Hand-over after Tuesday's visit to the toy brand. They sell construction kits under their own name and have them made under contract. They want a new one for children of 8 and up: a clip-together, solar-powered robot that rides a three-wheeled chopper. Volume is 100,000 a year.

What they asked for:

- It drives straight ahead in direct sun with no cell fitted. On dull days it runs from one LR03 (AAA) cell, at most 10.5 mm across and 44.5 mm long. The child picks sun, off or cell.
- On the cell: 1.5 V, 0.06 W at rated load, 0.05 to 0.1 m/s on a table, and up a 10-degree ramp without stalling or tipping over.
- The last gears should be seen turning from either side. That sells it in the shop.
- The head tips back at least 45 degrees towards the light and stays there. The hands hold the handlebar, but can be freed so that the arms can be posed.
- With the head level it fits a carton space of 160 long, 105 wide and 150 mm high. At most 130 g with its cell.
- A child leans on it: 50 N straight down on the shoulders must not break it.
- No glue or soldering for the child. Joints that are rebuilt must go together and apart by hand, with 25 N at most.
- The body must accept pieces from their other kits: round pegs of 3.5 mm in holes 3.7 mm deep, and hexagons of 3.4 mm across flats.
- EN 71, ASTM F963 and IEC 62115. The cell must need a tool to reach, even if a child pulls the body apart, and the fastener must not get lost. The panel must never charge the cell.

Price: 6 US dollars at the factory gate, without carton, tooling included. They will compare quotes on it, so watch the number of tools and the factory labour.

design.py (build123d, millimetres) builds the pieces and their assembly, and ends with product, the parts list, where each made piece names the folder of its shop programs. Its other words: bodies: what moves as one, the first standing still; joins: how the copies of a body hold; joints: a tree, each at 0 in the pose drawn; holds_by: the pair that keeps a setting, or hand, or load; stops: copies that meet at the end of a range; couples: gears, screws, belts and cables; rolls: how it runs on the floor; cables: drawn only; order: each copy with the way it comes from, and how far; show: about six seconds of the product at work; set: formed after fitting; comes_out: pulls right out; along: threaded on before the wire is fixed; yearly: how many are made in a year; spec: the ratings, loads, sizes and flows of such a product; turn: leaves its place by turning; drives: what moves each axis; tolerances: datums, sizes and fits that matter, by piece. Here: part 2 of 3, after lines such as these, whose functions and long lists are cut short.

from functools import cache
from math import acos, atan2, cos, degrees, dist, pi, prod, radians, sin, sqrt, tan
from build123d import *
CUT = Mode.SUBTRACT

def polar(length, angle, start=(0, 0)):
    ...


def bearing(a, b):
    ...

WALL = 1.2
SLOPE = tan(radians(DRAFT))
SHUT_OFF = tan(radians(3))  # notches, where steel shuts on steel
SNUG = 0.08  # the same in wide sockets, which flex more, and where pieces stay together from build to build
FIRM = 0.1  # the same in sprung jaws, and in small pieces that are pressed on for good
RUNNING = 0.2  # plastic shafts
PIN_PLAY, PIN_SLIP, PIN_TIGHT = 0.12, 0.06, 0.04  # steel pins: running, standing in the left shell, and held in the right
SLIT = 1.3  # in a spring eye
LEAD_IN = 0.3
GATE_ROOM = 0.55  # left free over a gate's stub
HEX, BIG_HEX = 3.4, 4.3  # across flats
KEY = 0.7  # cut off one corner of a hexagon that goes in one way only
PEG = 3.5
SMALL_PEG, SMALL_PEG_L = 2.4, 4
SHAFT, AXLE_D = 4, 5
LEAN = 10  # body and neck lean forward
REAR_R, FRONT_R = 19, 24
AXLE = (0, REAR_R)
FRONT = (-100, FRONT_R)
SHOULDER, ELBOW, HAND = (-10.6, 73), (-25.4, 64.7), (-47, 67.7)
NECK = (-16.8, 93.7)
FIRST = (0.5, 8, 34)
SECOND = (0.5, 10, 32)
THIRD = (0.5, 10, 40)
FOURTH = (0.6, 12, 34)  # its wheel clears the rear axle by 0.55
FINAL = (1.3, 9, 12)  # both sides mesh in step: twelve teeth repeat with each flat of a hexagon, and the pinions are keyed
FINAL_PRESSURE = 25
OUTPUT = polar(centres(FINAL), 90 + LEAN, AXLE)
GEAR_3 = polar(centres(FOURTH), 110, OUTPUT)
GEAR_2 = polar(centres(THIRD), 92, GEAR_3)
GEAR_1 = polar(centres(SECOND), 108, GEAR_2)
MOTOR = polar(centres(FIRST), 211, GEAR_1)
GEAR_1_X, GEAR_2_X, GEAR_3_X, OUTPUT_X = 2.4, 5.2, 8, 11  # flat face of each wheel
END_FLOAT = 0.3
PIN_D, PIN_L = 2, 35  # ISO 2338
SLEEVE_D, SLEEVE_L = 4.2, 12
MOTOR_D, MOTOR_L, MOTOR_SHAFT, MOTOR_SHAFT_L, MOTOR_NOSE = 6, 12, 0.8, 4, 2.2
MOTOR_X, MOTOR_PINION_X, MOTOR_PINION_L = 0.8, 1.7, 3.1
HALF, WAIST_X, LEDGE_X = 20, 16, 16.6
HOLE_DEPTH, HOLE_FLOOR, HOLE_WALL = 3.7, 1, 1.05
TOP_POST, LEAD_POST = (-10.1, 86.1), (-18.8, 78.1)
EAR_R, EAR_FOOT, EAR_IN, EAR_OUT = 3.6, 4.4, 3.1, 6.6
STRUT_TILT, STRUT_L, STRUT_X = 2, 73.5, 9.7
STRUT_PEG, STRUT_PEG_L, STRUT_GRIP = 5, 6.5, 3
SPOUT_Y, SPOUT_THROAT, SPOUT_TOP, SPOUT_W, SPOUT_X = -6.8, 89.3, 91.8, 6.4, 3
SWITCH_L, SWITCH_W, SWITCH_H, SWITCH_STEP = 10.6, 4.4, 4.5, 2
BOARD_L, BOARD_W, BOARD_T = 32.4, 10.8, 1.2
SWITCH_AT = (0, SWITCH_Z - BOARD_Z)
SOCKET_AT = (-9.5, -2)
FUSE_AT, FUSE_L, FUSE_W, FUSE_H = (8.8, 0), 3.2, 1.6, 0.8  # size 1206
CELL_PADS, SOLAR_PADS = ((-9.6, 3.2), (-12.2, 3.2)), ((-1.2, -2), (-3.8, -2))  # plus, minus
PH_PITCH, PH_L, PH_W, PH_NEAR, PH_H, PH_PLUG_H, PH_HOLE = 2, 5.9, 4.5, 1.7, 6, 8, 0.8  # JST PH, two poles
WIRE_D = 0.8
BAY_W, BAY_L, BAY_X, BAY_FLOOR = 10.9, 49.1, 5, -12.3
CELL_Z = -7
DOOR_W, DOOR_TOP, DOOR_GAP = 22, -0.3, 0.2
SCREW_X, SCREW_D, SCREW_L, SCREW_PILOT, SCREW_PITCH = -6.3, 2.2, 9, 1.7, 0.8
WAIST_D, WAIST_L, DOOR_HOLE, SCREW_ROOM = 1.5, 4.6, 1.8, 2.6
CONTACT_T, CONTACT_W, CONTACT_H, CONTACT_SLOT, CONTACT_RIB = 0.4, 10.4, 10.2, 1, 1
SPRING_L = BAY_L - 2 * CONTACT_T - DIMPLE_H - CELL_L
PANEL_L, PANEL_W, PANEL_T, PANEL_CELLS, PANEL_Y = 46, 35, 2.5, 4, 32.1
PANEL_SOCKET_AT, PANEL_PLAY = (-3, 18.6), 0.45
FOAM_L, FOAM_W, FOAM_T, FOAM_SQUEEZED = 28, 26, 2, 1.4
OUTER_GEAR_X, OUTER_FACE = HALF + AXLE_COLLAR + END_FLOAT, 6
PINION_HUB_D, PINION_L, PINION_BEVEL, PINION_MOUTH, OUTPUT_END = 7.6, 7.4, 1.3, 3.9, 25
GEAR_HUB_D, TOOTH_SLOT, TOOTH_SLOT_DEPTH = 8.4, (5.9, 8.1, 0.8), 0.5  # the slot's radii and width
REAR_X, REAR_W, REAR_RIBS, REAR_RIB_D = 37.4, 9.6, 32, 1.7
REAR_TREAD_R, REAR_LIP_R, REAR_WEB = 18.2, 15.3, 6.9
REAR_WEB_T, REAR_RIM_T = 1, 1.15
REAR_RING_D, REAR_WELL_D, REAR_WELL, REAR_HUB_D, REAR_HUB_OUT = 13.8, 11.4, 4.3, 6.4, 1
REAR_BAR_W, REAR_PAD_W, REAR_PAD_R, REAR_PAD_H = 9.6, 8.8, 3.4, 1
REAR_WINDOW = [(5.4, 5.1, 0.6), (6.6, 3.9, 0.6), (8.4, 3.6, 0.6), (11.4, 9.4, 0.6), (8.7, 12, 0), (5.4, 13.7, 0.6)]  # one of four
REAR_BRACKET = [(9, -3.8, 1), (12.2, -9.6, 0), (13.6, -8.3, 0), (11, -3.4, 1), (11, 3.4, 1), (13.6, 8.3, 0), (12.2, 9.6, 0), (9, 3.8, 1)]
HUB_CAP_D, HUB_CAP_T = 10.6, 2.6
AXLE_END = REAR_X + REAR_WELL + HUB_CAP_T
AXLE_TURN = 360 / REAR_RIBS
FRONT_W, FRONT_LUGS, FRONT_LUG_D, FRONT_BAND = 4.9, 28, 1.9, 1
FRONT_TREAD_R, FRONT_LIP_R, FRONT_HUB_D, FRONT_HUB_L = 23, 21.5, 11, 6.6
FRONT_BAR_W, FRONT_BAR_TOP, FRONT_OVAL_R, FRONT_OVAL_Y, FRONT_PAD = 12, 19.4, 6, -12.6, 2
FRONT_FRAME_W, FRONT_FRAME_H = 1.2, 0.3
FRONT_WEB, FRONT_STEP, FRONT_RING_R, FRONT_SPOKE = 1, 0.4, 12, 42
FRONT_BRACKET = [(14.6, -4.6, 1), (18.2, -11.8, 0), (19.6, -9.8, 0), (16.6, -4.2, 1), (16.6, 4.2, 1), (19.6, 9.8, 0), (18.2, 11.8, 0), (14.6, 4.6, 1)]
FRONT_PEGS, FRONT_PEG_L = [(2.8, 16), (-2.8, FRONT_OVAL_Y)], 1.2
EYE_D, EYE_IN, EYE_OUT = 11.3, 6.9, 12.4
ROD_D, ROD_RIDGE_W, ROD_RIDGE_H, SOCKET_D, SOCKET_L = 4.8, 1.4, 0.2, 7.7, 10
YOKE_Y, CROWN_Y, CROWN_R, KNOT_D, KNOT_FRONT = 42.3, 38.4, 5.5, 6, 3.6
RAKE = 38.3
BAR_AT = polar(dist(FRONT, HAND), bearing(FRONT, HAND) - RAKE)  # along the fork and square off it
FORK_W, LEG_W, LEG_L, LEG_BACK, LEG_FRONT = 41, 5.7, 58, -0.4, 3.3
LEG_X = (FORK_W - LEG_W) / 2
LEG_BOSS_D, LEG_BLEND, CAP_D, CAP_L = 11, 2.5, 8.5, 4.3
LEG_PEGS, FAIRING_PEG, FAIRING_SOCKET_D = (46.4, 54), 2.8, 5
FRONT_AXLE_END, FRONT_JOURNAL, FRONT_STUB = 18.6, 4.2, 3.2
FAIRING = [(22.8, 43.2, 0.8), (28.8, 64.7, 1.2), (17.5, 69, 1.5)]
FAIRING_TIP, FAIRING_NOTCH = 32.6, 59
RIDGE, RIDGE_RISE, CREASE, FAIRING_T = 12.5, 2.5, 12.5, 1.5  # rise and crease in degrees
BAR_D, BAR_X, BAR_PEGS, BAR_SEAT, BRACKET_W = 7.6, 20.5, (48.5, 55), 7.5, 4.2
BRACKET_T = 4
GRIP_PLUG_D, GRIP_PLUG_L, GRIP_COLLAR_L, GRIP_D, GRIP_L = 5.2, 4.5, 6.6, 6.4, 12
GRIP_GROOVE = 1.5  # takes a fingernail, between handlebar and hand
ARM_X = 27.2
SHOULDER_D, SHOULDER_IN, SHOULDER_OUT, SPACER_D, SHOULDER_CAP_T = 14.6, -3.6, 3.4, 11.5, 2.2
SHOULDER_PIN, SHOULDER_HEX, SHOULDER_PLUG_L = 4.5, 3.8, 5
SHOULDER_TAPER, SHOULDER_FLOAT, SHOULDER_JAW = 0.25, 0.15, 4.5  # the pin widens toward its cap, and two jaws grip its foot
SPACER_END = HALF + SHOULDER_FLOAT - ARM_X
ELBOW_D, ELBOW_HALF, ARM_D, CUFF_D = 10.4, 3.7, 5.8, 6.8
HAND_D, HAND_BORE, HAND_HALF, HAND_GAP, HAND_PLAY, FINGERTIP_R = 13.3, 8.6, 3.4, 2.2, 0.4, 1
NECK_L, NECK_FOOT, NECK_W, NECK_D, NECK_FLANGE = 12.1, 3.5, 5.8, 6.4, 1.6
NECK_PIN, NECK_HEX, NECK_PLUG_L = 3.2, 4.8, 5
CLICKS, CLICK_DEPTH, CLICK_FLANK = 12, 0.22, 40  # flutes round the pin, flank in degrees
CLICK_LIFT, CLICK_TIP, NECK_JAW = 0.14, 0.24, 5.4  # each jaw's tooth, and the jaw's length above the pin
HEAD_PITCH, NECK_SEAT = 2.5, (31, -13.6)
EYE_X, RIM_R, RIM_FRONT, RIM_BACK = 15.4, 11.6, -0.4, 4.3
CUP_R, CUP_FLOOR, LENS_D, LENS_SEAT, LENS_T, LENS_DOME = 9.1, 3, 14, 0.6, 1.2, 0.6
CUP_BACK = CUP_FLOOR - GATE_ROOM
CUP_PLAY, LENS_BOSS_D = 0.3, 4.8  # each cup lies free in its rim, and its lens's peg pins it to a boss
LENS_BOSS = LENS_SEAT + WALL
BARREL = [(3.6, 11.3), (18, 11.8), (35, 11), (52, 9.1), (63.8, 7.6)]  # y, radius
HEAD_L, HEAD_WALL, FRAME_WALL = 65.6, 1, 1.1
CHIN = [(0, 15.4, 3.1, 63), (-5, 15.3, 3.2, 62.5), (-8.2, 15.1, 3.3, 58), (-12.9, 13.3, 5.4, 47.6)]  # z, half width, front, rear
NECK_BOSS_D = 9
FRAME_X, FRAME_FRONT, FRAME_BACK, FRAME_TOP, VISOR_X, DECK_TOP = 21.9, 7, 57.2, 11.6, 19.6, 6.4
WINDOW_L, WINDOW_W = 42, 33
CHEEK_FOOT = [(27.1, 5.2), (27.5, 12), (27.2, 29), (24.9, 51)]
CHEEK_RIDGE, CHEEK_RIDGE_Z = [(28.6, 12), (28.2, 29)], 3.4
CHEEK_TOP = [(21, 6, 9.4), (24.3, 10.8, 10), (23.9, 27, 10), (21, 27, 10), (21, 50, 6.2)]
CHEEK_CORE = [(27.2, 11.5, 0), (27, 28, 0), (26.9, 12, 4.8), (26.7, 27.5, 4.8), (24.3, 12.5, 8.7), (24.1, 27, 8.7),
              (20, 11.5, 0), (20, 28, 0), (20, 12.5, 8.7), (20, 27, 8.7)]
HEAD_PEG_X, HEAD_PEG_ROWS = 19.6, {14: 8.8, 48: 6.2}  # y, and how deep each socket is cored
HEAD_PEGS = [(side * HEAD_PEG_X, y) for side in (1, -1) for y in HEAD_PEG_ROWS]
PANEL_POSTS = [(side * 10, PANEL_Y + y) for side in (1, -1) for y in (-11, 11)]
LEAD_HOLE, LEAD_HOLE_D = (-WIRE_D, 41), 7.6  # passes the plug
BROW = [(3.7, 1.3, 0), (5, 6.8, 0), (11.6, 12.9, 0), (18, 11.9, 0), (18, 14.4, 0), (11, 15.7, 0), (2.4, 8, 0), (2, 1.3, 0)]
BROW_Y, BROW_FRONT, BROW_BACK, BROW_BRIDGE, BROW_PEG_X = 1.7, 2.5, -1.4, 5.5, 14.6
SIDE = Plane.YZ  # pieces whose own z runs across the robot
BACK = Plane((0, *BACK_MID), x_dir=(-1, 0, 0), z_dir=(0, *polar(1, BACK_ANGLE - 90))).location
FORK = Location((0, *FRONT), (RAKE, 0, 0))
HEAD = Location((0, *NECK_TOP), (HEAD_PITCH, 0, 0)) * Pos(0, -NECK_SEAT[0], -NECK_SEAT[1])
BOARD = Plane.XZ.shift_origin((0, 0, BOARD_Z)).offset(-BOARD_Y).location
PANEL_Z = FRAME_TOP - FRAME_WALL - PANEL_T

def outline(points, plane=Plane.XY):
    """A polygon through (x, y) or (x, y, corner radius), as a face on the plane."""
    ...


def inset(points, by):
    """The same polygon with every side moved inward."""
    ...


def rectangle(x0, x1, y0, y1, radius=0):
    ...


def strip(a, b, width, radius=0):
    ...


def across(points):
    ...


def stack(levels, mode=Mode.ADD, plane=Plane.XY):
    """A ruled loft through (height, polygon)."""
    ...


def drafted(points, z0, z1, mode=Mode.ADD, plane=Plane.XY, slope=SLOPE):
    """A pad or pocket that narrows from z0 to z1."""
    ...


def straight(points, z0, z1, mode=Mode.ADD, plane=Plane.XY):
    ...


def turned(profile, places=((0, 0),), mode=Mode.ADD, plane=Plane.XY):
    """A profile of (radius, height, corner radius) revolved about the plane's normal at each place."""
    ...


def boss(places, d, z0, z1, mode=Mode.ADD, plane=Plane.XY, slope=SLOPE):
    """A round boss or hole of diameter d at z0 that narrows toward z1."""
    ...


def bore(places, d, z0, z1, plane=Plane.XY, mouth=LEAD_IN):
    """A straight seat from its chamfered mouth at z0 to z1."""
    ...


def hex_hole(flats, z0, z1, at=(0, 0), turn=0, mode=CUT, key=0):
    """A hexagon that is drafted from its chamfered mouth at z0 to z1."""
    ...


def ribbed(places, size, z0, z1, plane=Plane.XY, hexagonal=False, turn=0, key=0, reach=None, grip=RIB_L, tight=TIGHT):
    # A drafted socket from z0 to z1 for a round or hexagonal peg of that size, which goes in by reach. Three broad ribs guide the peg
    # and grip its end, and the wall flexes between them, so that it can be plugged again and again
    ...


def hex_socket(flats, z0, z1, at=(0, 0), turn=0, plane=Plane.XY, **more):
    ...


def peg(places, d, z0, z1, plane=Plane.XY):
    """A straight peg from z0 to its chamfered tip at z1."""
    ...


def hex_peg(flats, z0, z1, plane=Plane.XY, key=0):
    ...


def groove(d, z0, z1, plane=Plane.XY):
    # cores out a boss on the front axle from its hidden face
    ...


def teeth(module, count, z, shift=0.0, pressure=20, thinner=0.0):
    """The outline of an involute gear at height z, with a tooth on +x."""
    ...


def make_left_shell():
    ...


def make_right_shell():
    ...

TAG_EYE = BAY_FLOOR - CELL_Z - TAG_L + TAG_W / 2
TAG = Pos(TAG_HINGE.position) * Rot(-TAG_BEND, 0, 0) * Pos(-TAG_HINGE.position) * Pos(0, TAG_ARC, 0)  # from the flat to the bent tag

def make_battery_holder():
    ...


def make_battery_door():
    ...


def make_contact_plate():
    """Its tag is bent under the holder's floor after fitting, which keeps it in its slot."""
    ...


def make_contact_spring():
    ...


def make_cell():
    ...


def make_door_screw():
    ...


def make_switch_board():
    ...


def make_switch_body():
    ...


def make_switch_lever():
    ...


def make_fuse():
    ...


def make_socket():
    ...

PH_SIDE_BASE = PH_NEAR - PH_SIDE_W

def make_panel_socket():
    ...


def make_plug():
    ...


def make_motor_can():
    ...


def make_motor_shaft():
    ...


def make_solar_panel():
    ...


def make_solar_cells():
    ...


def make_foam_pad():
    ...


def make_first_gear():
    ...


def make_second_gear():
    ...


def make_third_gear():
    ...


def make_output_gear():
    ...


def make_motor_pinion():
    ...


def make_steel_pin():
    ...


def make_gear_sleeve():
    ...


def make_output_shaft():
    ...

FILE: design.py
def make_rear_axle():
    journal, wheel = OUTER_GEAR_X + OUTER_FACE, REAR_X - REAR_HUB_OUT
    with BuildPart() as axle:  # steps down with the bending moment, and each step is a shoulder
        boss([(0, 0)], AXLE_D, -journal, journal, slope=0)
        for side in (1, -1):
            hex_peg(BIG_HEX, side * journal, side * wheel)
            hex_peg(HEX, side * wheel, side * AXLE_END)
    return axle.part


def coarse_teeth(count):
    module = FINAL[0]
    loft([teeth(module, count, 0, 0, FINAL_PRESSURE), teeth(module, count, OUTER_FACE, 0, FINAL_PRESSURE, 0.8 * OUTER_FACE * SLOPE)], ruled=True)


def make_drive_pinion():
    pitch, keyed = FINAL[0] * FINAL[1] / 2, OUTPUT_END - OUTER_GEAR_X + 0.2
    with BuildPart() as pinion:
        coarse_teeth(FINAL[1])
        turned([(pitch - 0.5, OUTER_FACE), (pitch + FINAL[0], OUTER_FACE), (pitch + FINAL[0], OUTER_FACE - PINION_BEVEL)], mode=CUT)
        turned([(0, OUTER_FACE), (PINION_HUB_D / 2 + 0.2, OUTER_FACE), (PINION_HUB_D / 2, PINION_L, 0.4), (0, PINION_L)])
        hex_socket(HEX, 0, keyed, key=KEY)  # the key lies under a tooth
        hex_hole(PINION_MOUTH, PINION_L, keyed)
    return pinion.part


def make_wheel_gear():
    length, (inner, outer, width) = REAR_X - REAR_HUB_OUT - OUTER_GEAR_X, TOOTH_SLOT
    with BuildPart() as gear:
        coarse_teeth(FINAL[2])
        for k in range(FINAL[2]):
            way = k * 360 / FINAL[2]
            drafted(strip(polar(inner, way), polar(outer, way), width), OUTER_FACE, OUTER_FACE - TOOTH_SLOT_DEPTH, CUT, slope=0.2)
        boss([(0, 0)], GEAR_HUB_D, OUTER_FACE, length)
        boss([(0, 0)], AXLE_D + 0.5, 0, OUTER_FACE, CUT)
        hex_socket(BIG_HEX, OUTER_FACE, length)
        turned([(3.8, 0), (5.2, 0), (5.1, OUTER_FACE - 1.4), (3.9, OUTER_FACE - 1.4)], mode=CUT)
    return gear.part


# ---------------------------------------------------------------- wheels (own z along the axis, outward)

def make_rear_wheel():
    web, back, lean = REAR_WEB, REAR_WEB - REAR_WEB_T, 1.5 * REAR_W * SLOPE
    inside, ring, well, hub = REAR_TREAD_R - REAR_RIM_T, REAR_RING_D / 2, REAR_WELL_D / 2, REAR_HUB_D / 2
    with BuildPart() as wheel:
        turned([(0, -REAR_HUB_OUT), (hub, -REAR_HUB_OUT), (hub + 0.1, REAR_WELL - WALL), (ring, REAR_WELL - WALL), (ring + 0.1, back),
                (inside - 0.1, back), (inside, 0), (REAR_TREAD_R, 0), (REAR_TREAD_R - lean, REAR_W - 0.3, 0.3),
                (inside, REAR_W - 0.3), (inside - 0.2, REAR_W), (REAR_LIP_R + 0.2, REAR_W, 0.3), (REAR_LIP_R, web), (ring + 0.1, web),
                (ring, REAR_W - 0.3, 0.3), (well + 0.1, REAR_W - 0.3, 0.3), (well, REAR_WELL), (0, REAR_WELL)])
        r = REAR_RIB_D / 2
        turned([(0, 0), (r, 0), (r - lean, REAR_W - 0.6, 0.6), (0, REAR_W - 0.6)], [polar(REAR_R - r, k * 360 / REAR_RIBS) for k in range(REAR_RIBS)])
        # a bar above the hub, a pad below it and a bracket at each side
        bar = [(2.6, 5.9), (REAR_BAR_W / 2, 4.4), (REAR_BAR_W / 2, 15.8)]
        oval = [(REAR_PAD_W / 2, -15.8), (REAR_PAD_W / 2, -6.2, REAR_PAD_R)]
        for pad in (bar, oval):
            drafted(pad + across(pad), web - 0.1, web + REAR_PAD_H, slope=0.15)
        for bracket in (REAR_BRACKET, across(REAR_BRACKET)):
            drafted(bracket, web - 0.1, REAR_W - 0.4, slope=0.05)
        # four windows between them show the gears behind the wheel
        for window in (REAR_WINDOW, across(REAR_WINDOW)):
            for end in (1, -1):
                drafted([(end * x, end * y, corner) for x, y, corner in window], web + 0.1, back - 0.1, CUT, slope=SHUT_OFF)
        hex_socket(HEX, -REAR_HUB_OUT, REAR_WELL)
    return wheel.part


def make_hub_cap():
    with BuildPart() as cap:
        turned([(0, 0), (HUB_CAP_D / 2, 0), (HUB_CAP_D / 2 - 0.1, HUB_CAP_T, 0.6), (0, HUB_CAP_T)])
        hex_socket(HEX, 0, HUB_CAP_T)
    return cap.part


def make_front_wheel_half():
    hub, band, step = FRONT_HUB_D / 2, FRONT_TREAD_R + 0.3, FRONT_WEB + FRONT_STEP
    with BuildPart() as half:
        turned([(0, 0), (band - 0.05, 0), (band, FRONT_BAND), (FRONT_TREAD_R, FRONT_BAND + 0.2), (FRONT_TREAD_R - 0.15, FRONT_W, 0.5),
                (FRONT_LIP_R + 0.15, FRONT_W, 0.3), (FRONT_LIP_R, FRONT_WEB), (FRONT_RING_R + 0.2, FRONT_WEB), (FRONT_RING_R, step),
                (hub + 0.1, step), (hub, FRONT_HUB_L, 0.3), (0, FRONT_HUB_L)])
        r = FRONT_LUG_D / 2
        lugs = [polar(FRONT_R - r, k * 360 / FRONT_LUGS) for k in range(FRONT_LUGS)]
        turned([(0, FRONT_BAND), (r, FRONT_BAND), (r - 0.08, FRONT_W - 0.3, 0.7), (0, FRONT_W - 0.3)], lugs)
        # a bar above the hub, an oval below it, a bracket at each side and four short spokes
        bar = [(FRONT_BAR_W / 2, -FRONT_BAR_W / 2, FRONT_BAR_W / 2 - 0.3), (FRONT_BAR_W / 2, FRONT_BAR_TOP, 1)]
        oval = [(FRONT_OVAL_R, -FRONT_LIP_R - 0.1, 0), (FRONT_OVAL_R, FRONT_OVAL_Y + FRONT_OVAL_R - 0.6, FRONT_OVAL_R - 0.2)]
        for pad in (FRONT_BRACKET, across(FRONT_BRACKET)):
            drafted(pad, FRONT_WEB, FRONT_PAD, slope=0.2)
        # bar and oval are framed
        x, top = FRONT_BAR_W / 2 - FRONT_FRAME_W, FRONT_PAD + FRONT_FRAME_H
        fields = (rectangle(-x, x, hub + 0.6, FRONT_BAR_TOP - FRONT_FRAME_W, 1.5),
                  rectangle(-x, x, FRONT_FRAME_W - FRONT_LIP_R, oval[1][1] - FRONT_FRAME_W, x - 0.2))
        for pad, field in zip((bar, oval), fields):
            drafted(pad + across(pad), FRONT_WEB, top, slope=0.2)
            drafted(field, top, FRONT_PAD, CUT, slope=0.5)
        for way in (FRONT_SPOKE, 180 - FRONT_SPOKE, 180 + FRONT_SPOKE, -FRONT_SPOKE):
            drafted(strip(polar(FRONT_RING_R - 1, way), polar(FRONT_LIP_R + 0.5, way), 1.6), FRONT_WEB, step, slope=0.4)
        # the hub is cored, and each half's pegs enter the other's holes, deeper than the strut's eyes let the halves part
        groove(FRONT_HUB_D, FRONT_HUB_L, step)
        bore([(0, 0)], FRONT_JOURNAL + RUNNING, FRONT_HUB_L, -1)
        peg(FRONT_PEGS, SMALL_PEG, 0.5, -FRONT_PEG_L)
        ribbed(across(FRONT_PEGS), SMALL_PEG, 0, FRONT_PEG_L + 0.1)
    return half.part


# ---------------------------------------------------------------- strut, fork and fairing

def strut_paths():
    """The yoke that comes from the body, and the crown that goes round the wheel."""
    end = STRUT_L - SOCKET_L + 1
    yoke = FilletPolyline((STRUT_X, end), (STRUT_X, YOKE_Y), (-STRUT_X, YOKE_Y), (-STRUT_X, end), radius=STRUT_X - 0.5)
    crown = FilletPolyline((STRUT_X, 4), (STRUT_X, CROWN_Y), (-STRUT_X, CROWN_Y), (-STRUT_X, 4), radius=CROWN_R)
    return yoke, crown


def make_strut():
    """Own origin on the front axle, y toward the body."""
    paths = strut_paths()
    ends = Plane.XZ.offset(-STRUT_L)
    with BuildPart() as strut:
        for path, d in zip(paths, (ROD_D, ROD_D + 0.1)):
            # solid rods, with a ridge above and below
            top = d / 2 + ROD_RIDGE_H
            with BuildSketch(Plane(path @ 0, x_dir=(1, 0, 0), z_dir=path % 0)) as section:
                Circle(d / 2)
                ridge = [(ROD_RIDGE_W / 2, -top), (ROD_RIDGE_W, 0), (ROD_RIDGE_W / 2, top)]
                add(outline(ridge + across(ridge)))
            sweep(section.sketch, path)
        boss([(0, 0)], KNOT_D, KNOT_FRONT - CROWN_Y, -YOKE_Y - 3.2, plane=Plane.XZ, slope=0)
        straight(rectangle(-7.4, 7.4, CROWN_Y, YOKE_Y + 2), -0.7, 0.7)
        turned([(0, 0), (SOCKET_D / 2, 0), (SOCKET_D / 2, SOCKET_L - 0.1, 0.3), (0, SOCKET_L + 0.2)], [(STRUT_X, 0), (-STRUT_X, 0)], plane=ends)
        for side in (1, -1):
            turned([(0, side * (EYE_IN - 0.1)), (EYE_D / 2, side * (EYE_IN + 0.2), 0.3), (EYE_D / 2, side * EYE_OUT, 0.3), (0, side * EYE_OUT)], plane=SIDE)
            groove(EYE_D, side * EYE_OUT, side * (EYE_IN + WALL + 0.2), SIDE)
        # the right eye grips the axle against its shoulder, and the left eye floats on its journal
        ribbed([(0, 0)], FRONT_STUB, -EYE_OUT, 0.2 - EYE_IN, SIDE)
        boss([(0, 0)], FRONT_JOURNAL + PIN_PLAY + (EYE_OUT - EYE_IN) * 1.4 * SLOPE, EYE_OUT, EYE_IN - 0.2, CUT, SIDE, 0.7 * SLOPE)
        ribbed([(STRUT_X, 0), (-STRUT_X, 0)], STRUT_PEG, 0, SOCKET_L - 2.4, ends, turn=60, reach=STRUT_PEG_L, grip=STRUT_GRIP, tight=SNUG)
    return strut.part


def fork_leg(side):
    """Own origin on the front axle in the leg's middle plane, x up the leg."""
    r, inner, outer = LEG_BOSS_D / 2, EYE_OUT - LEG_X, LEG_W / 2
    bar = [(0, 0, 0), (3.9, -3.4, 0), (5.9, LEG_BACK, LEG_BLEND), (LEG_L, LEG_BACK, 1.6), (LEG_L, LEG_FRONT, 0.6), (4.9, LEG_FRONT, LEG_BLEND), (2, 4.8, 0)]
    with BuildPart() as leg:
        stack([(-outer, inset(bar, 0.3)), (0.25 - outer, inset(bar, 0.06)), (0, bar), (outer - 0.25, inset(bar, 0.06)), (outer, inset(bar, 0.3))])
        turned([(0, inner), (r - 0.1, inner, 0.3), (r, 0), (r - 0.06, outer, 0.4), (0, outer)])
        boss([(0, 0)], CAP_D + 0.4, outer, outer - CAP_L, CUT)
        ribbed([(0, 0)], FRONT_STUB, inner, outer - CAP_L)
        groove(LEG_BOSS_D, inner, outer - CAP_L - WALL - 0.2)
        peg([(s, 0) for s in LEG_PEGS], FAIRING_PEG, -1, -LEG_FRONT - SMALL_PEG_L, Plane.XZ)
        if side < 0:
            mirror(about=Plane.XY, mode=Mode.REPLACE)
    return leg.part


def make_left_fork_leg():
    return fork_leg(1)


def make_right_fork_leg():
    return fork_leg(-1)


def make_front_axle():
    # the journal's shoulders stop the right eye and the left leg, so that nothing pinches the wheel
    with BuildPart() as axle:
        boss([(0, 0)], FRONT_JOURNAL, -EYE_IN, EYE_OUT, slope=0)
        for side in (1, -1):
            peg([(0, 0)], FRONT_STUB, 0, side * FRONT_AXLE_END)
    return axle.part


def make_axle_cap():
    with BuildPart() as cap:
        turned([(0, 0), (CAP_D / 2, 0), (CAP_D / 2 - 0.08, CAP_L, 0.3), (0, CAP_L)])
        ribbed([(0, 0)], FRONT_STUB, 0, CAP_L - WALL, reach=FRONT_AXLE_END - FORK_W / 2 + CAP_L)
    return cap.part


def fairing_top(x, y):
    return RIDGE + y * tan(radians(RIDGE_RISE)) - abs(x) * tan(radians(CREASE))


def under_fairing(gap, thickness, mode=Mode.ADD, reach=60):
    """A creased slab whose top lies that far under the fairing's face."""
    sections = []
    for y in (0, 2 * reach):
        top = [(x, fairing_top(x, y) - gap) for x in (-reach, 0, reach)]
        sections.append(outline(top + [(x, z - thickness) for x, z in reversed(top)], Plane.XZ.offset(-y)))
    loft(sections, ruled=True, mode=mode)


def make_fairing():
    """Own origin on the front axle, y up the fork."""
    edge = [(0, FAIRING_TIP, 1), *FAIRING, (0, FAIRING_NOTCH, 0), *across(FAIRING)]
    sockets = [((side * LEG_X, y), LEG_FRONT) for side in (1, -1) for y in LEG_PEGS] + [((0, y), BAR_SEAT) for y in BAR_PEGS]
    with BuildPart() as fairing:
        straight(edge, 0, 2 * RIDGE)
        under_fairing(0, FAIRING_T, Mode.INTERSECT)
        for at, foot in sockets:
            boss([at], FAIRING_SOCKET_D + 0.3, fairing_top(*at) - 0.8, foot, slope=2 * SLOPE)
            ribbed([at], FAIRING_PEG, foot, fairing_top(*at) - FAIRING_T - 0.1, reach=SMALL_PEG_L)
    return fairing.part


def make_handlebar():
    # own z along the bar, x up the fork
    r, reach, top = BAR_D / 2, BAR_PEGS[0] - BAR_AT[0] - 2.4, BAR_SEAT - BAR_AT[1]
    bracket = [(-1, -2, 0), (-1, 3, 0), (-9, top, 1), (reach, top, 0.6), (reach, top - BRACKET_T, 1), (-10, top - BRACKET_T, 2)]
    with BuildPart() as bar:
        turned([(0, -BAR_X), (r, -BAR_X), (r + 0.7 * BAR_X * SLOPE, 0), (r, BAR_X), (0, BAR_X)])
        stack([(-BRACKET_W / 2, inset(bracket, 0.06)), (0, bracket), (BRACKET_W / 2, inset(bracket, 0.06))])
        peg([(s - BAR_AT[0], 0) for s in BAR_PEGS], FAIRING_PEG, 1 - top, -top - SMALL_PEG_L, Plane.XZ)
        for side in (1, -1):
            ribbed([(0, 0)], GRIP_PLUG_D, side * BAR_X, side * (BAR_X - GRIP_PLUG_L - 0.3), reach=GRIP_PLUG_L, tight=SNUG)
            boss([(0, 0)], GRIP_PLUG_D - 0.2, side * (BAR_X - GRIP_PLUG_L - 0.3), side * WALL / 2, CUT, slope=0.7 * SLOPE)
    return bar.part


def make_grip():
    collar, r = (HAND_BORE - HAND_PLAY) / 2, GRIP_D / 2
    with BuildPart() as grip:
        turned([(0, 0), (r, 0), (r + 0.03, GRIP_GROOVE), (collar, GRIP_GROOVE), (collar - 0.08, GRIP_COLLAR_L, 0.4),
                (r + 0.08, GRIP_COLLAR_L), (r, GRIP_L, 0.6), (0, GRIP_L)])
        peg([(0, 0)], GRIP_PLUG_D, 0, -GRIP_PLUG_L)
        boss([(0, 0)], GRIP_PLUG_D - 2.2, -GRIP_PLUG_L, GRIP_L - WALL - 0.2, CUT, slope=0.7 * SLOPE)
    return grip.part


# ---------------------------------------------------------------- arms (own origin on the shoulder, z outward)

def shoulder_eye(mode=CUT, more=0):
    # runs free on the pin, but for the tips of its jaws
    r, tip = (SHOULDER_PIN + RUNNING) / 2 + more, (SHOULDER_PIN - FIRM) / 2 + more
    turned([(0, SHOULDER_OUT), (r + SHOULDER_TAPER / 2 + 0.05, SHOULDER_OUT), (r + 0.05, SPACER_END + SHOULDER_JAW),
            (tip + 0.01, SPACER_END + 0.8), (tip, SPACER_END), (0, SPACER_END)], mode=mode)


def arm(side):
    elbow, hand = ((p[0] - SHOULDER[0], p[1] - SHOULDER[1]) for p in (ELBOW, HAND))
    ring, spacer, inner, rod = SHOULDER_D / 2, SPACER_D / 2, SPACER_END, ARM_D / 2
    upper, fore = bearing((0, 0), elbow), bearing(elbow, hand)
    with BuildPart() as part:
        turned([(0, inner), (spacer, inner), (spacer + 0.07, SHOULDER_IN), (ring - 0.05, SHOULDER_IN, 0.4), (ring, 0),
                (ring - 0.07, SHOULDER_OUT - 0.9), (ring - 0.9, SHOULDER_OUT), (0, SHOULDER_OUT)])
        for at, d, half in ((elbow, ELBOW_D, ELBOW_HALF), (hand, HAND_D, HAND_HALF)):
            turned([(0, -half), (d / 2 - 0.07, -half, 0.4), (d / 2, 0), (d / 2 - 0.07, half, 0.6), (0, half)], [at])
        boss([(0, 0)], ARM_D, 0, dist((0, 0), elbow), plane=Plane((0, 0, 0), x_dir=(*polar(1, upper + 90), 0), z_dir=(*polar(1, upper), 0)), slope=0)
        wrist = dist(elbow, hand) - HAND_D / 2 + 1.3
        turned([(0, 0), (rod + 0.2, 0), (rod + 0.2, 7.2), (CUFF_D / 2 - 0.2, 7.5), (CUFF_D / 2 - 0.2, 8.4), (rod - 0.3, 8.8), (rod - 0.3, wrist), (0, wrist)],
               plane=Plane((*elbow, 0), x_dir=(*polar(1, fore + 90), 0), z_dir=(*polar(1, fore), 0)))
        # the open hand
        for end in (HAND_HALF, -HAND_HALF):
            boss([hand], HAND_BORE + 2 * HAND_HALF * SLOPE, end, 0, CUT)
        tip = [(HAND_BORE / 2 - 1.8, HAND_GAP / 2 + 1.6, 0), (HAND_BORE / 2 + 0.3, HAND_GAP / 2, FINGERTIP_R),
               (HAND_D / 2 - 0.7, HAND_GAP / 2, FINGERTIP_R), (HAND_D / 2 + 0.8, HAND_GAP / 2 + 2.2, 0)]
        gap = [(hand[0] - x, hand[1] + way * y, r) for way in (1, -1) for x, y, r in tip[::way]]
        stack([(-HAND_HALF, inset(gap, -0.1)), (0, gap), (HAND_HALF, inset(gap, -0.1))], CUT)
        # eye for the pin; shoulder, elbow and rods are cored
        shoulder_eye()
        turned([(3.3, inner), (spacer - 1, inner), (spacer - 1.1, -WALL / 2), (3.45, -WALL / 2)], mode=CUT)
        turned([(3.5, SHOULDER_OUT), (spacer - 0.4, SHOULDER_OUT), (spacer - 0.5, WALL / 2), (3.6, WALL / 2)], mode=CUT)
        drafted(rectangle(-3.8, 3.8, -SLIT / 2 - 0.1, SLIT / 2 + 0.1), inner, inner + SHOULDER_JAW, CUT)
        boss([elbow], ELBOW_D - 2 * WALL - 0.2, -ELBOW_HALF, ELBOW_HALF - WALL, CUT)
        drafted(strip(polar(ring + 0.1, upper), polar(-ELBOW_D / 2 + 0.1, upper, elbow), 2.6, 0.6), -ELBOW_HALF, 1.3, CUT)
        drafted(strip(polar(ELBOW_D / 2 + 0.1, fore, elbow), polar(-HAND_D / 2 - 0.1, fore, hand), 2.4, 0.6), -ELBOW_HALF, 1.1, CUT)
        if side < 0:
            mirror(about=Plane.XY, mode=Mode.REPLACE)
    return part.part


def make_left_arm():
    return arm(1)


def make_right_arm():
    return arm(-1)


def make_shoulder_pin():
    """Own origin under the cap."""
    stem, r = HALF - ARM_X - SHOULDER_OUT - SHOULDER_FLOAT, SHOULDER_PIN / 2
    with BuildPart() as pin:
        turned([(0, stem), (r, stem), (r + SHOULDER_TAPER / 2, 0), (SPACER_D / 2, 0), (SPACER_D / 2 - 0.05, SHOULDER_CAP_T, 0.7), (0, SHOULDER_CAP_T)])
        hex_peg(SHOULDER_HEX, stem, stem - SHOULDER_PLUG_L)
    return pin.part


# ---------------------------------------------------------------- neck and head

def make_neck():
    """Own origin on the pin, y up the link. The eye is slit into two jaws, whose teeth rest in the pin's flutes and click over them."""
    half, edge, tilt = NECK_W / 2, NECK_D / 2, LEAN - HEAD_PITCH
    rise = edge * tan(radians(tilt))
    link = [(-edge, -NECK_FOOT), (edge, -NECK_FOOT), (edge, NECK_L - rise), (-edge, NECK_L + rise)]
    with BuildPart() as neck:
        stack([(-half, inset(link, 0.3)), (0.25 - half, inset(link, 0.06)), (0, link), (half - 0.25, inset(link, 0.06)), (half, inset(link, 0.3))])
        for side in (1, -1):
            drafted(rectangle(NECK_FLANGE - edge, edge - NECK_FLANGE, NECK_PIN / 2 + 1.3, NECK_L - 0.9, 0.5), side * half, side * 0.7, CUT)
        hex_peg(NECK_HEX, -0.5, NECK_PLUG_L, Plane((0, NECK_L, 0), x_dir=(*polar(1, -tilt), 0), z_dir=(*polar(1, 90 - tilt), 0)))
        # eye, teeth, slit and the window that frees the jaws
        for side in (1, -1):
            bore([(0, 0)], NECK_PIN + PIN_PLAY, side * half, 0)
        crest = NECK_PIN / 2 - CLICK_LIFT
        tooth = [(*polar(0.8, way * (90 - CLICK_FLANK), (crest, way * CLICK_TIP / 2)), 0) for way in (-1, 1)] + [(crest, CLICK_TIP / 2, 0), (crest, -CLICK_TIP / 2, 0)]
        for points in (tooth, across(tooth)):
            sunk = [(x * 1.3, y, 0) for x, y, _ in points]
            stack([(0.1 - half, sunk), (0.8 - half, points), (half - 0.8, points), (half - 0.1, sunk)])
        slit = rectangle(-SLIT / 2, SLIT / 2, -NECK_FOOT - 1, NECK_JAW - SLIT)
        stack([(-half, inset(slit, -0.06)), (0, slit), (half, inset(slit, -0.06))], CUT)
        window = edge - NECK_FLANGE - 0.15
        straight(rectangle(-window, window, NECK_PIN / 2 + 1.4, NECK_JAW, 1.1), -half, half, CUT)
    return neck.part


def make_neck_pin():
    with BuildPart() as pin:
        peg([(0, 0)], NECK_PIN, EAR_IN, -EAR_OUT)
        root = (NECK_PIN / 2 - CLICK_DEPTH, 0)
        flute = outline([root, polar(1, CLICK_FLANK - 90, root), polar(1, 90 - CLICK_FLANK, root)])
        with BuildSketch(Plane.XY.offset(EAR_IN)):
            with PolarLocations(0, CLICKS):
                add(flute)
        extrude(amount=-EAR_IN - EAR_OUT, mode=CUT)
        hex_peg(HEX, EAR_IN, EAR_OUT)
    return pin.part


def barrels(side, under=0.0, front=BARREL[0][0]):
    """The upper or lower halves of both eye barrels, that far under their skin."""
    rows = [(front, BARREL[0][1]), *BARREL[1:]]
    for x in (EYE_X, -EYE_X):
        flank = [Vector(x + r - under, y - under * (k == len(rows) - 1) * 0.3) for k, (y, r) in enumerate(rows)]
        last, end = flank[-1], HEAD_L - under
        heel = Vector(last.X - 1.8, end - 0.4)
        profile = Face(Wire([Edge.make_line((x, front), flank[0]), Edge.make_spline(flank), Edge.make_tangent_arc(last, (-0.3, 1), heel),
                             Edge.make_line(heel, (x, end)), Edge.make_line((x, end), (x, front))]))
        revolve(profile, Axis((x, 0, 0), (0, -side, 0)), 180)


def behind(y, slope, z0, z1, mode):
    """All that lies behind a wall through y at z = 0, which leans back by slope."""
    straight([(y + slope * z0, z0), (2 * HEAD_L, z0), (2 * HEAD_L, z1), (y + slope * z1, z1)], -HEAD_L, HEAD_L, mode, SIDE)


@cache
def lower_head_room(under=HEAD_WALL):
    floor = CHIN[-1][0]
    with BuildPart() as room:
        barrels(-1, under, front=3)
        stack([(z + under * (z == floor) + under * 0.5 * (z == CHIN[2][0]), rectangle(under - x, x - under, front + under * (z == floor) * 0.8, rear - under * 1.2))
               for z, x, front, rear in CHIN])
        behind(RIM_BACK - HEAD_WALL + under, -SLOPE, floor, 0, Mode.INTERSECT)
    return room.part


EYE_PLANE = Plane.XZ  # z looks where the eyes do
EYES = [(EYE_X, 0), (-EYE_X, 0)]


def make_lower_head():
    floor = CHIN[-1][0]
    with BuildPart() as room:
        add(lower_head_room())
        boss(HEAD_PEGS, SMALL_PEG + 2 * WALL + 0.3, floor, 0, CUT)
        boss([(0, NECK_SEAT[0])], NECK_HEX + 3.2, floor, NECK_SEAT[1] + NECK_PLUG_L + GATE_ROOM + WALL, CUT)
    with BuildPart() as head:
        barrels(-1)
        stack([(z, rectangle(-x, x, front, rear)) for z, x, front, rear in CHIN])
        turned([(0, -RIM_FRONT), (RIM_R, -RIM_FRONT, 1.9), (RIM_R, -RIM_BACK - 0.5, 0.3), (0, -RIM_BACK - 0.5)], EYES, plane=EYE_PLANE)
        boss([(0, NECK_SEAT[0])], NECK_BOSS_D, floor + 0.1, NECK_SEAT[1], slope=0.5)
        add(room.part, mode=CUT)
        behind(RIM_BACK, -SLOPE, 0, 2 * RIM_R, CUT)
        boss(PANEL_POSTS, SMALL_PEG, floor + 0.6, PANEL_Z - FOAM_SQUEEZED)
        boss(EYES, 2 * CUP_R + CUP_PLAY + 0.1, -RIM_FRONT, -CUP_FLOOR, CUT, EYE_PLANE)
        boss(EYES, LENS_BOSS_D, -CUP_FLOOR, -LENS_BOSS, plane=EYE_PLANE)
        ribbed(EYES, FAIRING_PEG, -LENS_BOSS, -RIM_BACK - 0.3, EYE_PLANE, tight=FIRM)
        for x, y in HEAD_PEGS:
            ribbed([(x, y)], SMALL_PEG, 0, -HEAD_PEG_ROWS[y], reach=SMALL_PEG_L, tight=SNUG)
        ribbed([(BROW_PEG_X, BROW_Y), (-BROW_PEG_X, BROW_Y)], SMALL_PEG, RIM_R, CUP_R - 0.5, tight=FIRM)
        hex_socket(NECK_HEX, NECK_SEAT[1], NECK_SEAT[1] + NECK_PLUG_L + GATE_ROOM, (0, NECK_SEAT[0]), 90, reach=NECK_PLUG_L)
        boss([LEAD_HOLE], LEAD_HOLE_D, floor - 0.1, floor + HEAD_WALL + 0.1, CUT)
    return head.part


@cache
def upper_head_room(under=FRAME_WALL):
    top, ends = FRAME_TOP - under, PANEL_L / 2 + PANEL_PLAY + FRAME_WALL - under
    with BuildPart() as room:
        barrels(1, under * HEAD_WALL / FRAME_WALL)
        for side in (1, -1):
            ConvexPolyhedron([(side * (x - under), y, z) for x, y, z in CHEEK_CORE])
        drafted(rectangle(under - FRAME_X, FRAME_X - under, PANEL_Y - ends, PANEL_Y + ends, 0.4), 0, top)
        drafted(rectangle(under - VISOR_X, VISOR_X - under, RIM_BACK, PANEL_Y), 0, top)
        drafted(rectangle(-EYE_X, EYE_X, PANEL_Y, CHIN[0][3] - under), 0, DECK_TOP - under)
        behind(RIM_BACK + 0.1 + under, SLOPE, 0, top, Mode.INTERSECT)
    return room.part


def make_upper_head():
    with BuildPart() as room:
        add(upper_head_room())
        boss(HEAD_PEGS, SMALL_PEG + 1, FRAME_TOP, 0, CUT)
        for x in (EYE_X, -EYE_X):  # two ribs stop the panel
            drafted(rectangle(x - 0.55, x + 0.55, RIM_BACK, PANEL_Y - PANEL_L / 2 - PANEL_PLAY), FRAME_TOP, PANEL_Z, CUT)
    with BuildPart() as head:
        barrels(1)
        drafted(rectangle(-FRAME_X, FRAME_X, FRAME_FRONT, FRAME_BACK, 0.8), 0, FRAME_TOP + 1)
        drafted(rectangle(-VISOR_X, VISOR_X, RIM_BACK - 1, PANEL_Y), 0, FRAME_TOP + 1)
        drafted(rectangle(-EYE_X, EYE_X, PANEL_Y, CHIN[0][3]), 0, DECK_TOP)
        cheek = [(*p, 0) for p in CHEEK_FOOT] + [(*p, CHEEK_RIDGE_Z) for p in CHEEK_RIDGE] + CHEEK_TOP
        cheek += [(FRAME_X - 1, y, 0) for _, y in (CHEEK_FOOT[0], CHEEK_FOOT[-1])]
        for side in (1, -1):
            ConvexPolyhedron([(side * x, y, z) for x, y, z in cheek])
        behind(RIM_BACK + 0.1, SLOPE, 0, FRAME_TOP, Mode.INTERSECT)
        add(room.part, mode=CUT)
        drafted(rectangle(-WINDOW_W / 2, WINDOW_W / 2, PANEL_Y - WINDOW_L / 2, PANEL_Y + WINDOW_L / 2, 0.8), FRAME_TOP, FRAME_TOP - FRAME_WALL - 0.1, CUT, slope=0.1)
        peg(HEAD_PEGS, SMALL_PEG, 0.5, -SMALL_PEG_L)
    return head.part


def make_eye_cup():
    """Own origin on the back, z forward."""
    r, floor, well = CUP_R, CUP_BACK - LENS_SEAT, LENS_D / 2 + GATE_ROOM
    with BuildPart() as cup:
        turned([(0, 0), (r - LEAD_IN, 0), (r, LEAD_IN), (r, CUP_BACK - 0.3),
                (well + 0.55, CUP_BACK + 0.3, 0.4), (well + 0.05, CUP_BACK + 0.3), (well, floor), (0, floor)])
        boss([(0, 0)], 2 * well, 0, floor - WALL, CUT, slope=SHUT_OFF)
        bore([(0, 0)], FAIRING_PEG + RUNNING, floor, 0)
    return cup.part


def make_eye_lens():
    r = LENS_D / 2
    with BuildPart() as lens:
        dome = Wire([Edge.make_line((0, 0, 0), (r, 0, 0)), Edge.make_line((r, 0, 0), (r, 0, LENS_T)),
                     Edge.make_tangent_arc((0, 0, LENS_T + LENS_DOME), (1, 0, 0), (r, 0, LENS_T)), Edge.make_line((0, 0, LENS_T + LENS_DOME), (0, 0, 0))])
        revolve(Face(dome), Axis.Z)
        peg([(0, 0)], FAIRING_PEG, 0, LENS_SEAT - RIM_BACK + 0.1)
    return lens.part

def make_brow():
    """Own z forward, from the plane of its pegs."""
    with BuildPart() as brow:
        for half in (BROW, across(BROW)):
            stack([(BROW_BACK, inset(half, 0.03)), (0, half), (BROW_FRONT - 0.25, inset(half, 0.05)), (BROW_FRONT, inset(half, 0.25))])
        straight(rectangle(-2.6, 2.6, BROW[0][1] + 0.1, BROW_BRIDGE), BROW_BACK, 0.7)
        peg([(BROW_PEG_X, 0), (-BROW_PEG_X, 0)], SMALL_PEG, -14, -CUP_R - 0.2, Plane.XZ)
    return brow.part


# ---------------------------------------------------------------- places

def on_axis(at, x=0, turn=0):
    return SIDE.location * Pos(*at, x) * Rot(0, 0, turn)


def both(at, x, turn=0, flip=(180, 0, 0)):
    """A left and a right place, each with the piece's z outward."""
    return [on_axis(at, x, turn), on_axis(at, -x, turn) * Rot(*flip)]


def meshed(at, turn, count, mate, mate_count):
    """The angle at which the mate's teeth fall into this gear's gaps."""
    way = bearing(at, mate)
    return way + 180 - (180 - (way - turn) * count) / mate_count


OUTPUT_TURN = meshed(AXLE, AXLE_TURN, FINAL[2], OUTPUT, FINAL[1])
GEAR_3_TURN = meshed(OUTPUT, OUTPUT_TURN, FOURTH[2], GEAR_3, FOURTH[1])
GEAR_2_TURN = meshed(GEAR_3, GEAR_3_TURN, THIRD[2], GEAR_2, THIRD[1])
GEAR_1_TURN = meshed(GEAR_2, GEAR_2_TURN, SECOND[2], GEAR_1, SECOND[1])
MOTOR_TURN = meshed(GEAR_1, GEAR_1_TURN, FIRST[2], MOTOR, FIRST[1])
PLUS_PLATE = BACK * Pos(BAY_X, BAY_L / 2, CELL_Z) * Rot(90, 0, 0)
MINUS_PLATE = BACK * Pos(BAY_X, -BAY_L / 2, CELL_Z) * Rot(90, 180, 0)
SWITCH = BOARD * Pos(*SWITCH_AT, BOARD_T)
PANEL = HEAD * Pos(0, PANEL_Y, PANEL_Z)
SOCKETS = [BOARD * Pos(*SOCKET_AT) * Rot(0, 180, 0), PANEL * Plane((*PANEL_SOCKET_AT, PH_SIDE_BASE), x_dir=(0, -1, 0), z_dir=(1, 0, 0)).location]
FACING = HEAD * EYE_PLANE.location

if __name__ == "__main__":
    pin, sleeve, plate, plug = make_steel_pin(), make_gear_sleeve(), make_contact_plate(), make_plug()
    pinion, gear, wheel, hub_cap, wheel_half = make_drive_pinion(), make_wheel_gear(), make_rear_wheel(), make_hub_cap(), make_front_wheel_half()
    axle_cap, grip, shoulder_pin, cup, lens = make_axle_cap(), make_grip(), make_shoulder_pin(), make_eye_cup(), make_eye_lens()
    gear_places = both(AXLE, OUTER_GEAR_X, AXLE_TURN)
    assembly = Compound(children=[
        SIDE.location * make_right_shell(),  # Right shell-1
        SIDE.location * make_left_shell(),  # Left shell-1
        BACK * make_battery_holder(),  # Battery holder-1
        BACK * make_battery_door(),  # Battery door-1
        BACK * Pos(SCREW_X, 0, DOOR_TOP) * make_door_screw(),  # Door screw-1
        *[place * plate for place in (PLUS_PLATE, MINUS_PLATE)],  # Contact plate
        MINUS_PLATE * Pos(0, 0, CONTACT_T) * make_contact_spring(),  # Contact spring-1
        MINUS_PLATE * Pos(0, 0, CONTACT_T + SPRING_L) * make_cell(),  # Cell-1
        BOARD * make_switch_board(),  # Switch board-1
        SWITCH * make_switch_body(),  # Switch body-1
        SWITCH * Pos(2 * SWITCH_STEP, 0, 0) * make_switch_lever(),  # Switch lever-1
        BOARD * Pos(*FUSE_AT, BOARD_T) * make_fuse(),  # Fuse-1
        SOCKETS[0] * make_socket(),  # Socket-1
        SOCKETS[1] * make_panel_socket(),  # Panel socket-1
        *[place * plug for place in SOCKETS],  # Plug
        on_axis(MOTOR, MOTOR_X) * make_motor_can(),  # Motor can-1
        on_axis(MOTOR, MOTOR_X) * make_motor_shaft(),  # Motor shaft-1
        on_axis(MOTOR, MOTOR_PINION_X, MOTOR_TURN) * make_motor_pinion(),  # Motor pinion-1
        *[on_axis(at, -PIN_L / 2) * pin for at in (GEAR_1, GEAR_2, GEAR_3)],  # Steel pin
        *[on_axis(at, x - SLEEVE_L - END_FLOAT / 2) * sleeve for at, x in ((GEAR_1, GEAR_1_X), (GEAR_3, GEAR_3_X))],  # Gear sleeve
        on_axis(GEAR_1, GEAR_1_X, GEAR_1_TURN) * make_first_gear(),  # First gear-1
        on_axis(GEAR_2, GEAR_2_X, GEAR_2_TURN) * make_second_gear(),  # Second gear-1
        on_axis(GEAR_3, GEAR_3_X, GEAR_3_TURN) * make_third_gear(),  # Third gear-1
        on_axis(OUTPUT, OUTPUT_X, OUTPUT_TURN) * make_output_gear(),  # Output gear-1
        on_axis(OUTPUT, 0, OUTPUT_TURN) * make_output_shaft(),  # Output shaft-1
        *[place * pinion for place in both(OUTPUT, OUTER_GEAR_X, OUTPUT_TURN)],  # Drive pinion
        on_axis(AXLE, 0, AXLE_TURN) * make_rear_axle(),  # Rear axle-1
        gear_places[0] * gear,  # Left wheel gear-1
        gear_places[1] * gear,  # Right wheel gear-1
        *[place * wheel for place in both(AXLE, REAR_X, AXLE_TURN, (0, 180, 0))],  # Rear wheel
        *[place * hub_cap for place in both(AXLE, REAR_X + REAR_WELL, AXLE_TURN)],  # Hub cap
        Location((0, *FRONT), (STRUT_TILT, 0, 0)) * make_strut(),  # Strut-1
        *[place * wheel_half for place in both(FRONT, 0, flip=(0, 180, 0))],  # Front wheel half
        on_axis(FRONT) * make_front_axle(),  # Front axle-1
        on_axis(FRONT, LEG_X, RAKE) * make_left_fork_leg(),  # Left fork leg-1
        on_axis(FRONT, -LEG_X, RAKE) * make_right_fork_leg(),  # Right fork leg-1
        *[place * axle_cap for place in both(FRONT, FORK_W / 2 - CAP_L)],  # Axle cap
        FORK * make_fairing(),  # Fairing-1
        on_axis(HAND, 0, RAKE) * make_handlebar(),  # Handlebar-1
        *[place * grip for place in both(HAND, BAR_X)],  # Grip
        on_axis(SHOULDER, ARM_X) * make_left_arm(),  # Left arm-1
        on_axis(SHOULDER, -ARM_X) * make_right_arm(),  # Right arm-1
        *[place * shoulder_pin for place in both(SHOULDER, ARM_X + SHOULDER_OUT + SHOULDER_FLOAT)],  # Shoulder pin
        on_axis(NECK, 0, LEAN) * make_neck(),  # Neck-1
        on_axis(NECK, 0, LEAN) * make_neck_pin(),  # Neck pin-1
        HEAD * make_lower_head(),  # Lower head-1
        HEAD * make_upper_head(),  # Upper head-1
        PANEL * make_solar_panel(),  # Solar panel-1
        PANEL * make_solar_cells(),  # Solar cells-1
        PANEL * make_foam_pad(),  # Foam pad-1
        *[FACING * Pos(*at, -CUP_BACK) * cup for at in EYES],  # Eye cup
        *[FACING * Pos(*at, -LENS_SEAT) * lens for at in EYES],  # Eye lens
        FACING * Pos(0, 0, -BROW_Y) * make_brow(),  # Brow-1
    ])


# ---------------------------------------------------------------- product

ACROSS, LEFT, RIGHT = [1, 0, 0], [1, 0, 0], [-1, 0, 0]
WHITE, GREY, NAVY, ORANGE, BLACK = "#eceef0 plastic", "#a6a8ad plastic", "#33436a plastic", "#f5821f plastic", "#141416 plastic"
MOULDED = {
    WHITE: ["Right shell", "Left shell", "Battery holder", "Battery door", "Gear sleeve", "Hub cap", "Front axle"],
    GREY: ["Rear wheel", "Front wheel half", "Lower head", "Upper head"],
    NAVY: ["Strut", "Left fork leg", "Right fork leg", "Axle cap", "Handlebar", "Grip", "Left arm", "Right arm", "Neck", "Brow"],
    ORANGE: ["Drive pinion", "Fairing", "Eye lens"],
    BLACK: ["Eye cup"],
}
ACETAL, NYLON, GLASS_NYLON = "acetal (POM)", "PA6", "PA6-GF30"
MOTOR_NAME = "coreless motor 6 x 12, shaft 0.8, solar winding of 14 ohm, 1.5 V, 10000 rpm"
SWITCH_NAME = "slide switch SP3T, 3 positions, 0.3 A, 10.6 x 4.4, 2 mm travel, lever 4"
# The panel's maker solders the socket to lands on the back of its board, before the cells are potted.
PANEL_NAME = "small solar panel 2 V 0.16 W, 46 x 35 x 2.5, epoxy, supplied with its socket on the back"


def made(name, material, finish):
    return {"folder": name.lower().replace(" ", "_"), "material": material, "finish": finish}


def close_held(d, *places):
    return {"features": [{"at": list(at), "d": d, "size": [-0.035, 0.035]} for at in places]}


def point(frame, *at):
    return list((frame * Pos(*at)).position)


def way(frame, *direction):
    return [a - b for a, b in zip(point(frame, *direction), point(frame, 0, 0, 0))]


def hinge(name, at, x=0, **more):
    return {"name": name, "type": "hinge", "on": "frame", "moves": name, "at": [x, *at], "axis": ACROSS, **more}


def gearing(follower, driver, ratio, *between):
    return {"follows": follower, "drive": driver, "ratio": -ratio, "between": list(between)}


def put(copies, direction, travel):
    return {"put": copies if isinstance(copies, list) else [copies], "from": direction, "travel": travel}


def group(name, first, *steps):
    return {"group": name, "steps": [{"put": first if isinstance(first, list) else [first]}, *steps]}


def lead(finish, *through):
    return {"d": WIRE_D, "finish": finish + " plastic", "through": [list(spot) for spot in through]}


def plug_end(socket, side):
    return (("frame", "head")[socket], point(SOCKETS[socket], -side * PH_PITCH / 2, 0, PH_PLUG_H), way(SOCKETS[socket], 0, 0, -1))


def motor_lead(finish, side):
    """Long enough to be plugged into the board beside the shell; its slack lies in the empty front of the right shell."""
    x, (y, z) = MOTOR_X - MOTOR_L, MOTOR
    gap = side * WIRE_D * 0.55
    slack = [((gap - 13, -10.9, 56), (0, -0.1, -1)), ((gap - 13, -14, 40), (0, -0.4, -1)), ((gap - 12, -15, 32), (0.2, 1, -0.5)),
             ((gap - 10, -9.6, 36), (0, 0, 1)), ((SOCKET_AT[0] + side, -10.3, 43), (0, -0.05, 1)), ((SOCKET_AT[0] + side, -10, 47.4), (0, 0, 1))]
    return lead(finish, ("frame", [x + 0.4, y - 1, z + 0.3 + gap], [-1, 0, 0]), ("frame", [x - 2.4, y + 2.2, z - 0.6 + gap], [0, 1, -0.27]),
                ("frame", [x - 2.2 + gap / 2, y + 5.8, z - 1.6 + gap], [0.1, 1, -0.35]),
                *[("frame", list(at), list(heading)) for at, heading in slack], plug_end(0, side))


def panel_lead(finish, side):
    """From the board once and a half round the lead post, under the top post and out through the bell mouth.
    A loop in the head pays out as it tilts, and lets the head be built beside the body."""
    gap, pad, (x, y), wrap = side * WIRE_D / 2, SOLAR_PADS[side < 0], LEAD_HOLE, (PEG + WIRE_D) / 2 + HOLE_WALL
    hitch = [("frame", [x + gap + (k - 6) * WIRE_D * 0.55, *polar(wrap, 270 - 90 * k, LEAD_POST)], [0.1, *polar(1, 180 - 90 * k)]) for k in range(7)]
    under = [("frame", [x + gap, *polar(wrap, turn, TOP_POST)], [0, *polar(1, turn + 90)]) for turn in (285, 350)]
    loop = [((x + gap, y, CHIN[-1][0]), (0, 0, 1)), ((x - 3, y - 8, gap - 3), (-0.2, -1, 0.1)), ((0, 14, gap - 2), (1, 0, 0)),
            ((5, 40, gap), (0, 1, 0)), ((12, 49, gap + 2), (0.3, 1, 0.8))]
    return lead(finish, ("frame", point(BOARD, *pad, 0), [0, 1, 0]), ("frame", [pad[0], -14.4, 55], [0, 0, 1]), ("frame", [-2.6 + gap, -14.4, 66], [0, -0.1, 1]),
                ("frame", [-3.3 + gap, -15.4, 72], [0, -0.3, 1]), *hitch, *under,
                *[("frame", [x + gap, SPOUT_Y, z], [0, 0, 1]) for z in (SPOUT_THROAT, SPOUT_TOP)],
                *[("head", point(HEAD, *at), way(HEAD, *heading)) for at, heading in loop], plug_end(1, side))


def tag_end(plate):
    return "frame", point(plate * TAG, 0, TAG_EYE, 0), way(plate * TAG, 0, -1, -1)


OUT_OF_BACK, OFF_FORK, HEAD_UP, HEAD_FRONT = way(BACK, 0, 0, 1), way(FORK, 0, 0, 1), way(HEAD, 0, 0, 1), way(HEAD, 0, -1, 0)
HEAD_DOWN = way(HEAD, 0, 0, -1)
GRIP_PULL, DOOR_SWING, CLICK = 16, 30, 360 / CLICKS
ARM_RANGE = [-1.9, 74]  # from the fairing down to just short of the drive pinion; no stop is moulded there
NECK_RANGE = [-62.4, 57.7]  # until the chin lies on the body, or the eyes on the fairing
REDUCTION = prod(driven / driving for _, driving, driven in (FIRST, SECOND, THIRD, FOURTH, FINAL))
# On the cell the motor runs the trike at 8500 rpm and 16 mA, bears 0.045 mN m at 42 mA, and stalls at 0.12 mN m and 98 mA.
# Five moulded stages, with silicone grease on pins, journals and the inner teeth, pass on 52% at least.
EFFICIENCY, MOTOR_RATED, MOTOR_STALL, MOTOR_RPM = 0.52, 0.000045, 0.00012, 8500

product = {
    "name": "Solar robot toy kit, trike build",
    "yearly": 100000,
    "pieces": {
        **{name: made(name, "ABS", finish) for finish, names in MOULDED.items() for name in names},
        "Left wheel gear": made("Wheel gear", "ABS", ORANGE),
        "Right wheel gear": made("Wheel gear", "ABS", "#3a3c44 plastic"),
        "Motor pinion": made("Motor pinion", NYLON, WHITE),
        "First gear": made("First gear", ACETAL, "#7fdc3c plastic"),
        "Second gear": made("Second gear", NYLON, WHITE),
        "Third gear": made("Third gear", ACETAL, WHITE),
        "Output gear": made("Output gear", NYLON, "#3a3c44 plastic"),
        **{name: made(name, ACETAL, WHITE) for name in ("Output shaft", "Neck pin")},
        "Rear axle": made("Rear axle", GLASS_NYLON, WHITE),
        "Shoulder pin": made("Shoulder pin", GLASS_NYLON, NAVY),
        "Contact plate": {**made("Contact plate", "steel DC01", "nickel"), "set": True},
        "Contact spring": made("Contact spring", "spring steel", "nickel"),
        "Switch board": made("Switch board", "FR4", "green"),
        "Steel pin": {"bought": "ISO2338 2x35"},
        "Door screw": {"bought": "captive pan-head screw for plastics 2.2 x 9, cross recess, shank waisted to 1.5", "material": "steel, nickel plated",
                       "finish": "nickel", "grams": 0.3,
                       "threads": [{"male": True, "d": SCREW_D, "pitch": -SCREW_PITCH, "from": [0, 0, -WAIST_L], "to": [0, 0, -SCREW_L]}]},
        "Cell": {"bought": "CELL AAA", "grams": 11},
        "Motor can": {"bought": MOTOR_NAME, "material": "steel, nickel plated", "finish": "nickel", "grams": 1.5},
        "Motor shaft": {"bought": MOTOR_NAME, "material": "stainless steel", "finish": "steel", "grams": 0.07},
        "Switch body": {"bought": SWITCH_NAME, "material": "zinc steel", "finish": "zinc steel", "grams": 0.46},
        "Switch lever": {"bought": SWITCH_NAME, "material": "pom", "finish": "black plastic", "grams": 0.04},
        "Fuse": {"bought": "resettable fuse, size 1206, holds 0.35 A", "material": "fibreglass and epoxy", "finish": "#1a1c24 plastic", "grams": 0.01},
        "Socket": {"bought": "JST PH socket B2B-PH-K, 2 poles, 2 A", "material": "PA66", "finish": "white plastic", "grams": 0.12},
        "Panel socket": {"bought": "JST PH socket S2B-PH-SM4-TB, 2 poles, 2 A", "material": "PA9T", "finish": "white plastic", "grams": 0.3},
        "Plug": {"bought": "JST PH plug PHR-2, 2 poles, 2 A", "material": "PA66", "finish": "white plastic", "grams": 0.1},
        "Solar panel": {"bought": PANEL_NAME, "material": "fibreglass and epoxy", "finish": "#1a1c24 plastic", "grams": 6.2},
        "Solar cells": {"bought": PANEL_NAME, "material": "silicon", "finish": "dark blue", "grams": 0.8},
        "Foam pad": {"bought": "self-adhesive foam pad 28 x 26 x 2", "material": "foam", "finish": "#efe6b0 plastic", "grams": 0.1},
    },
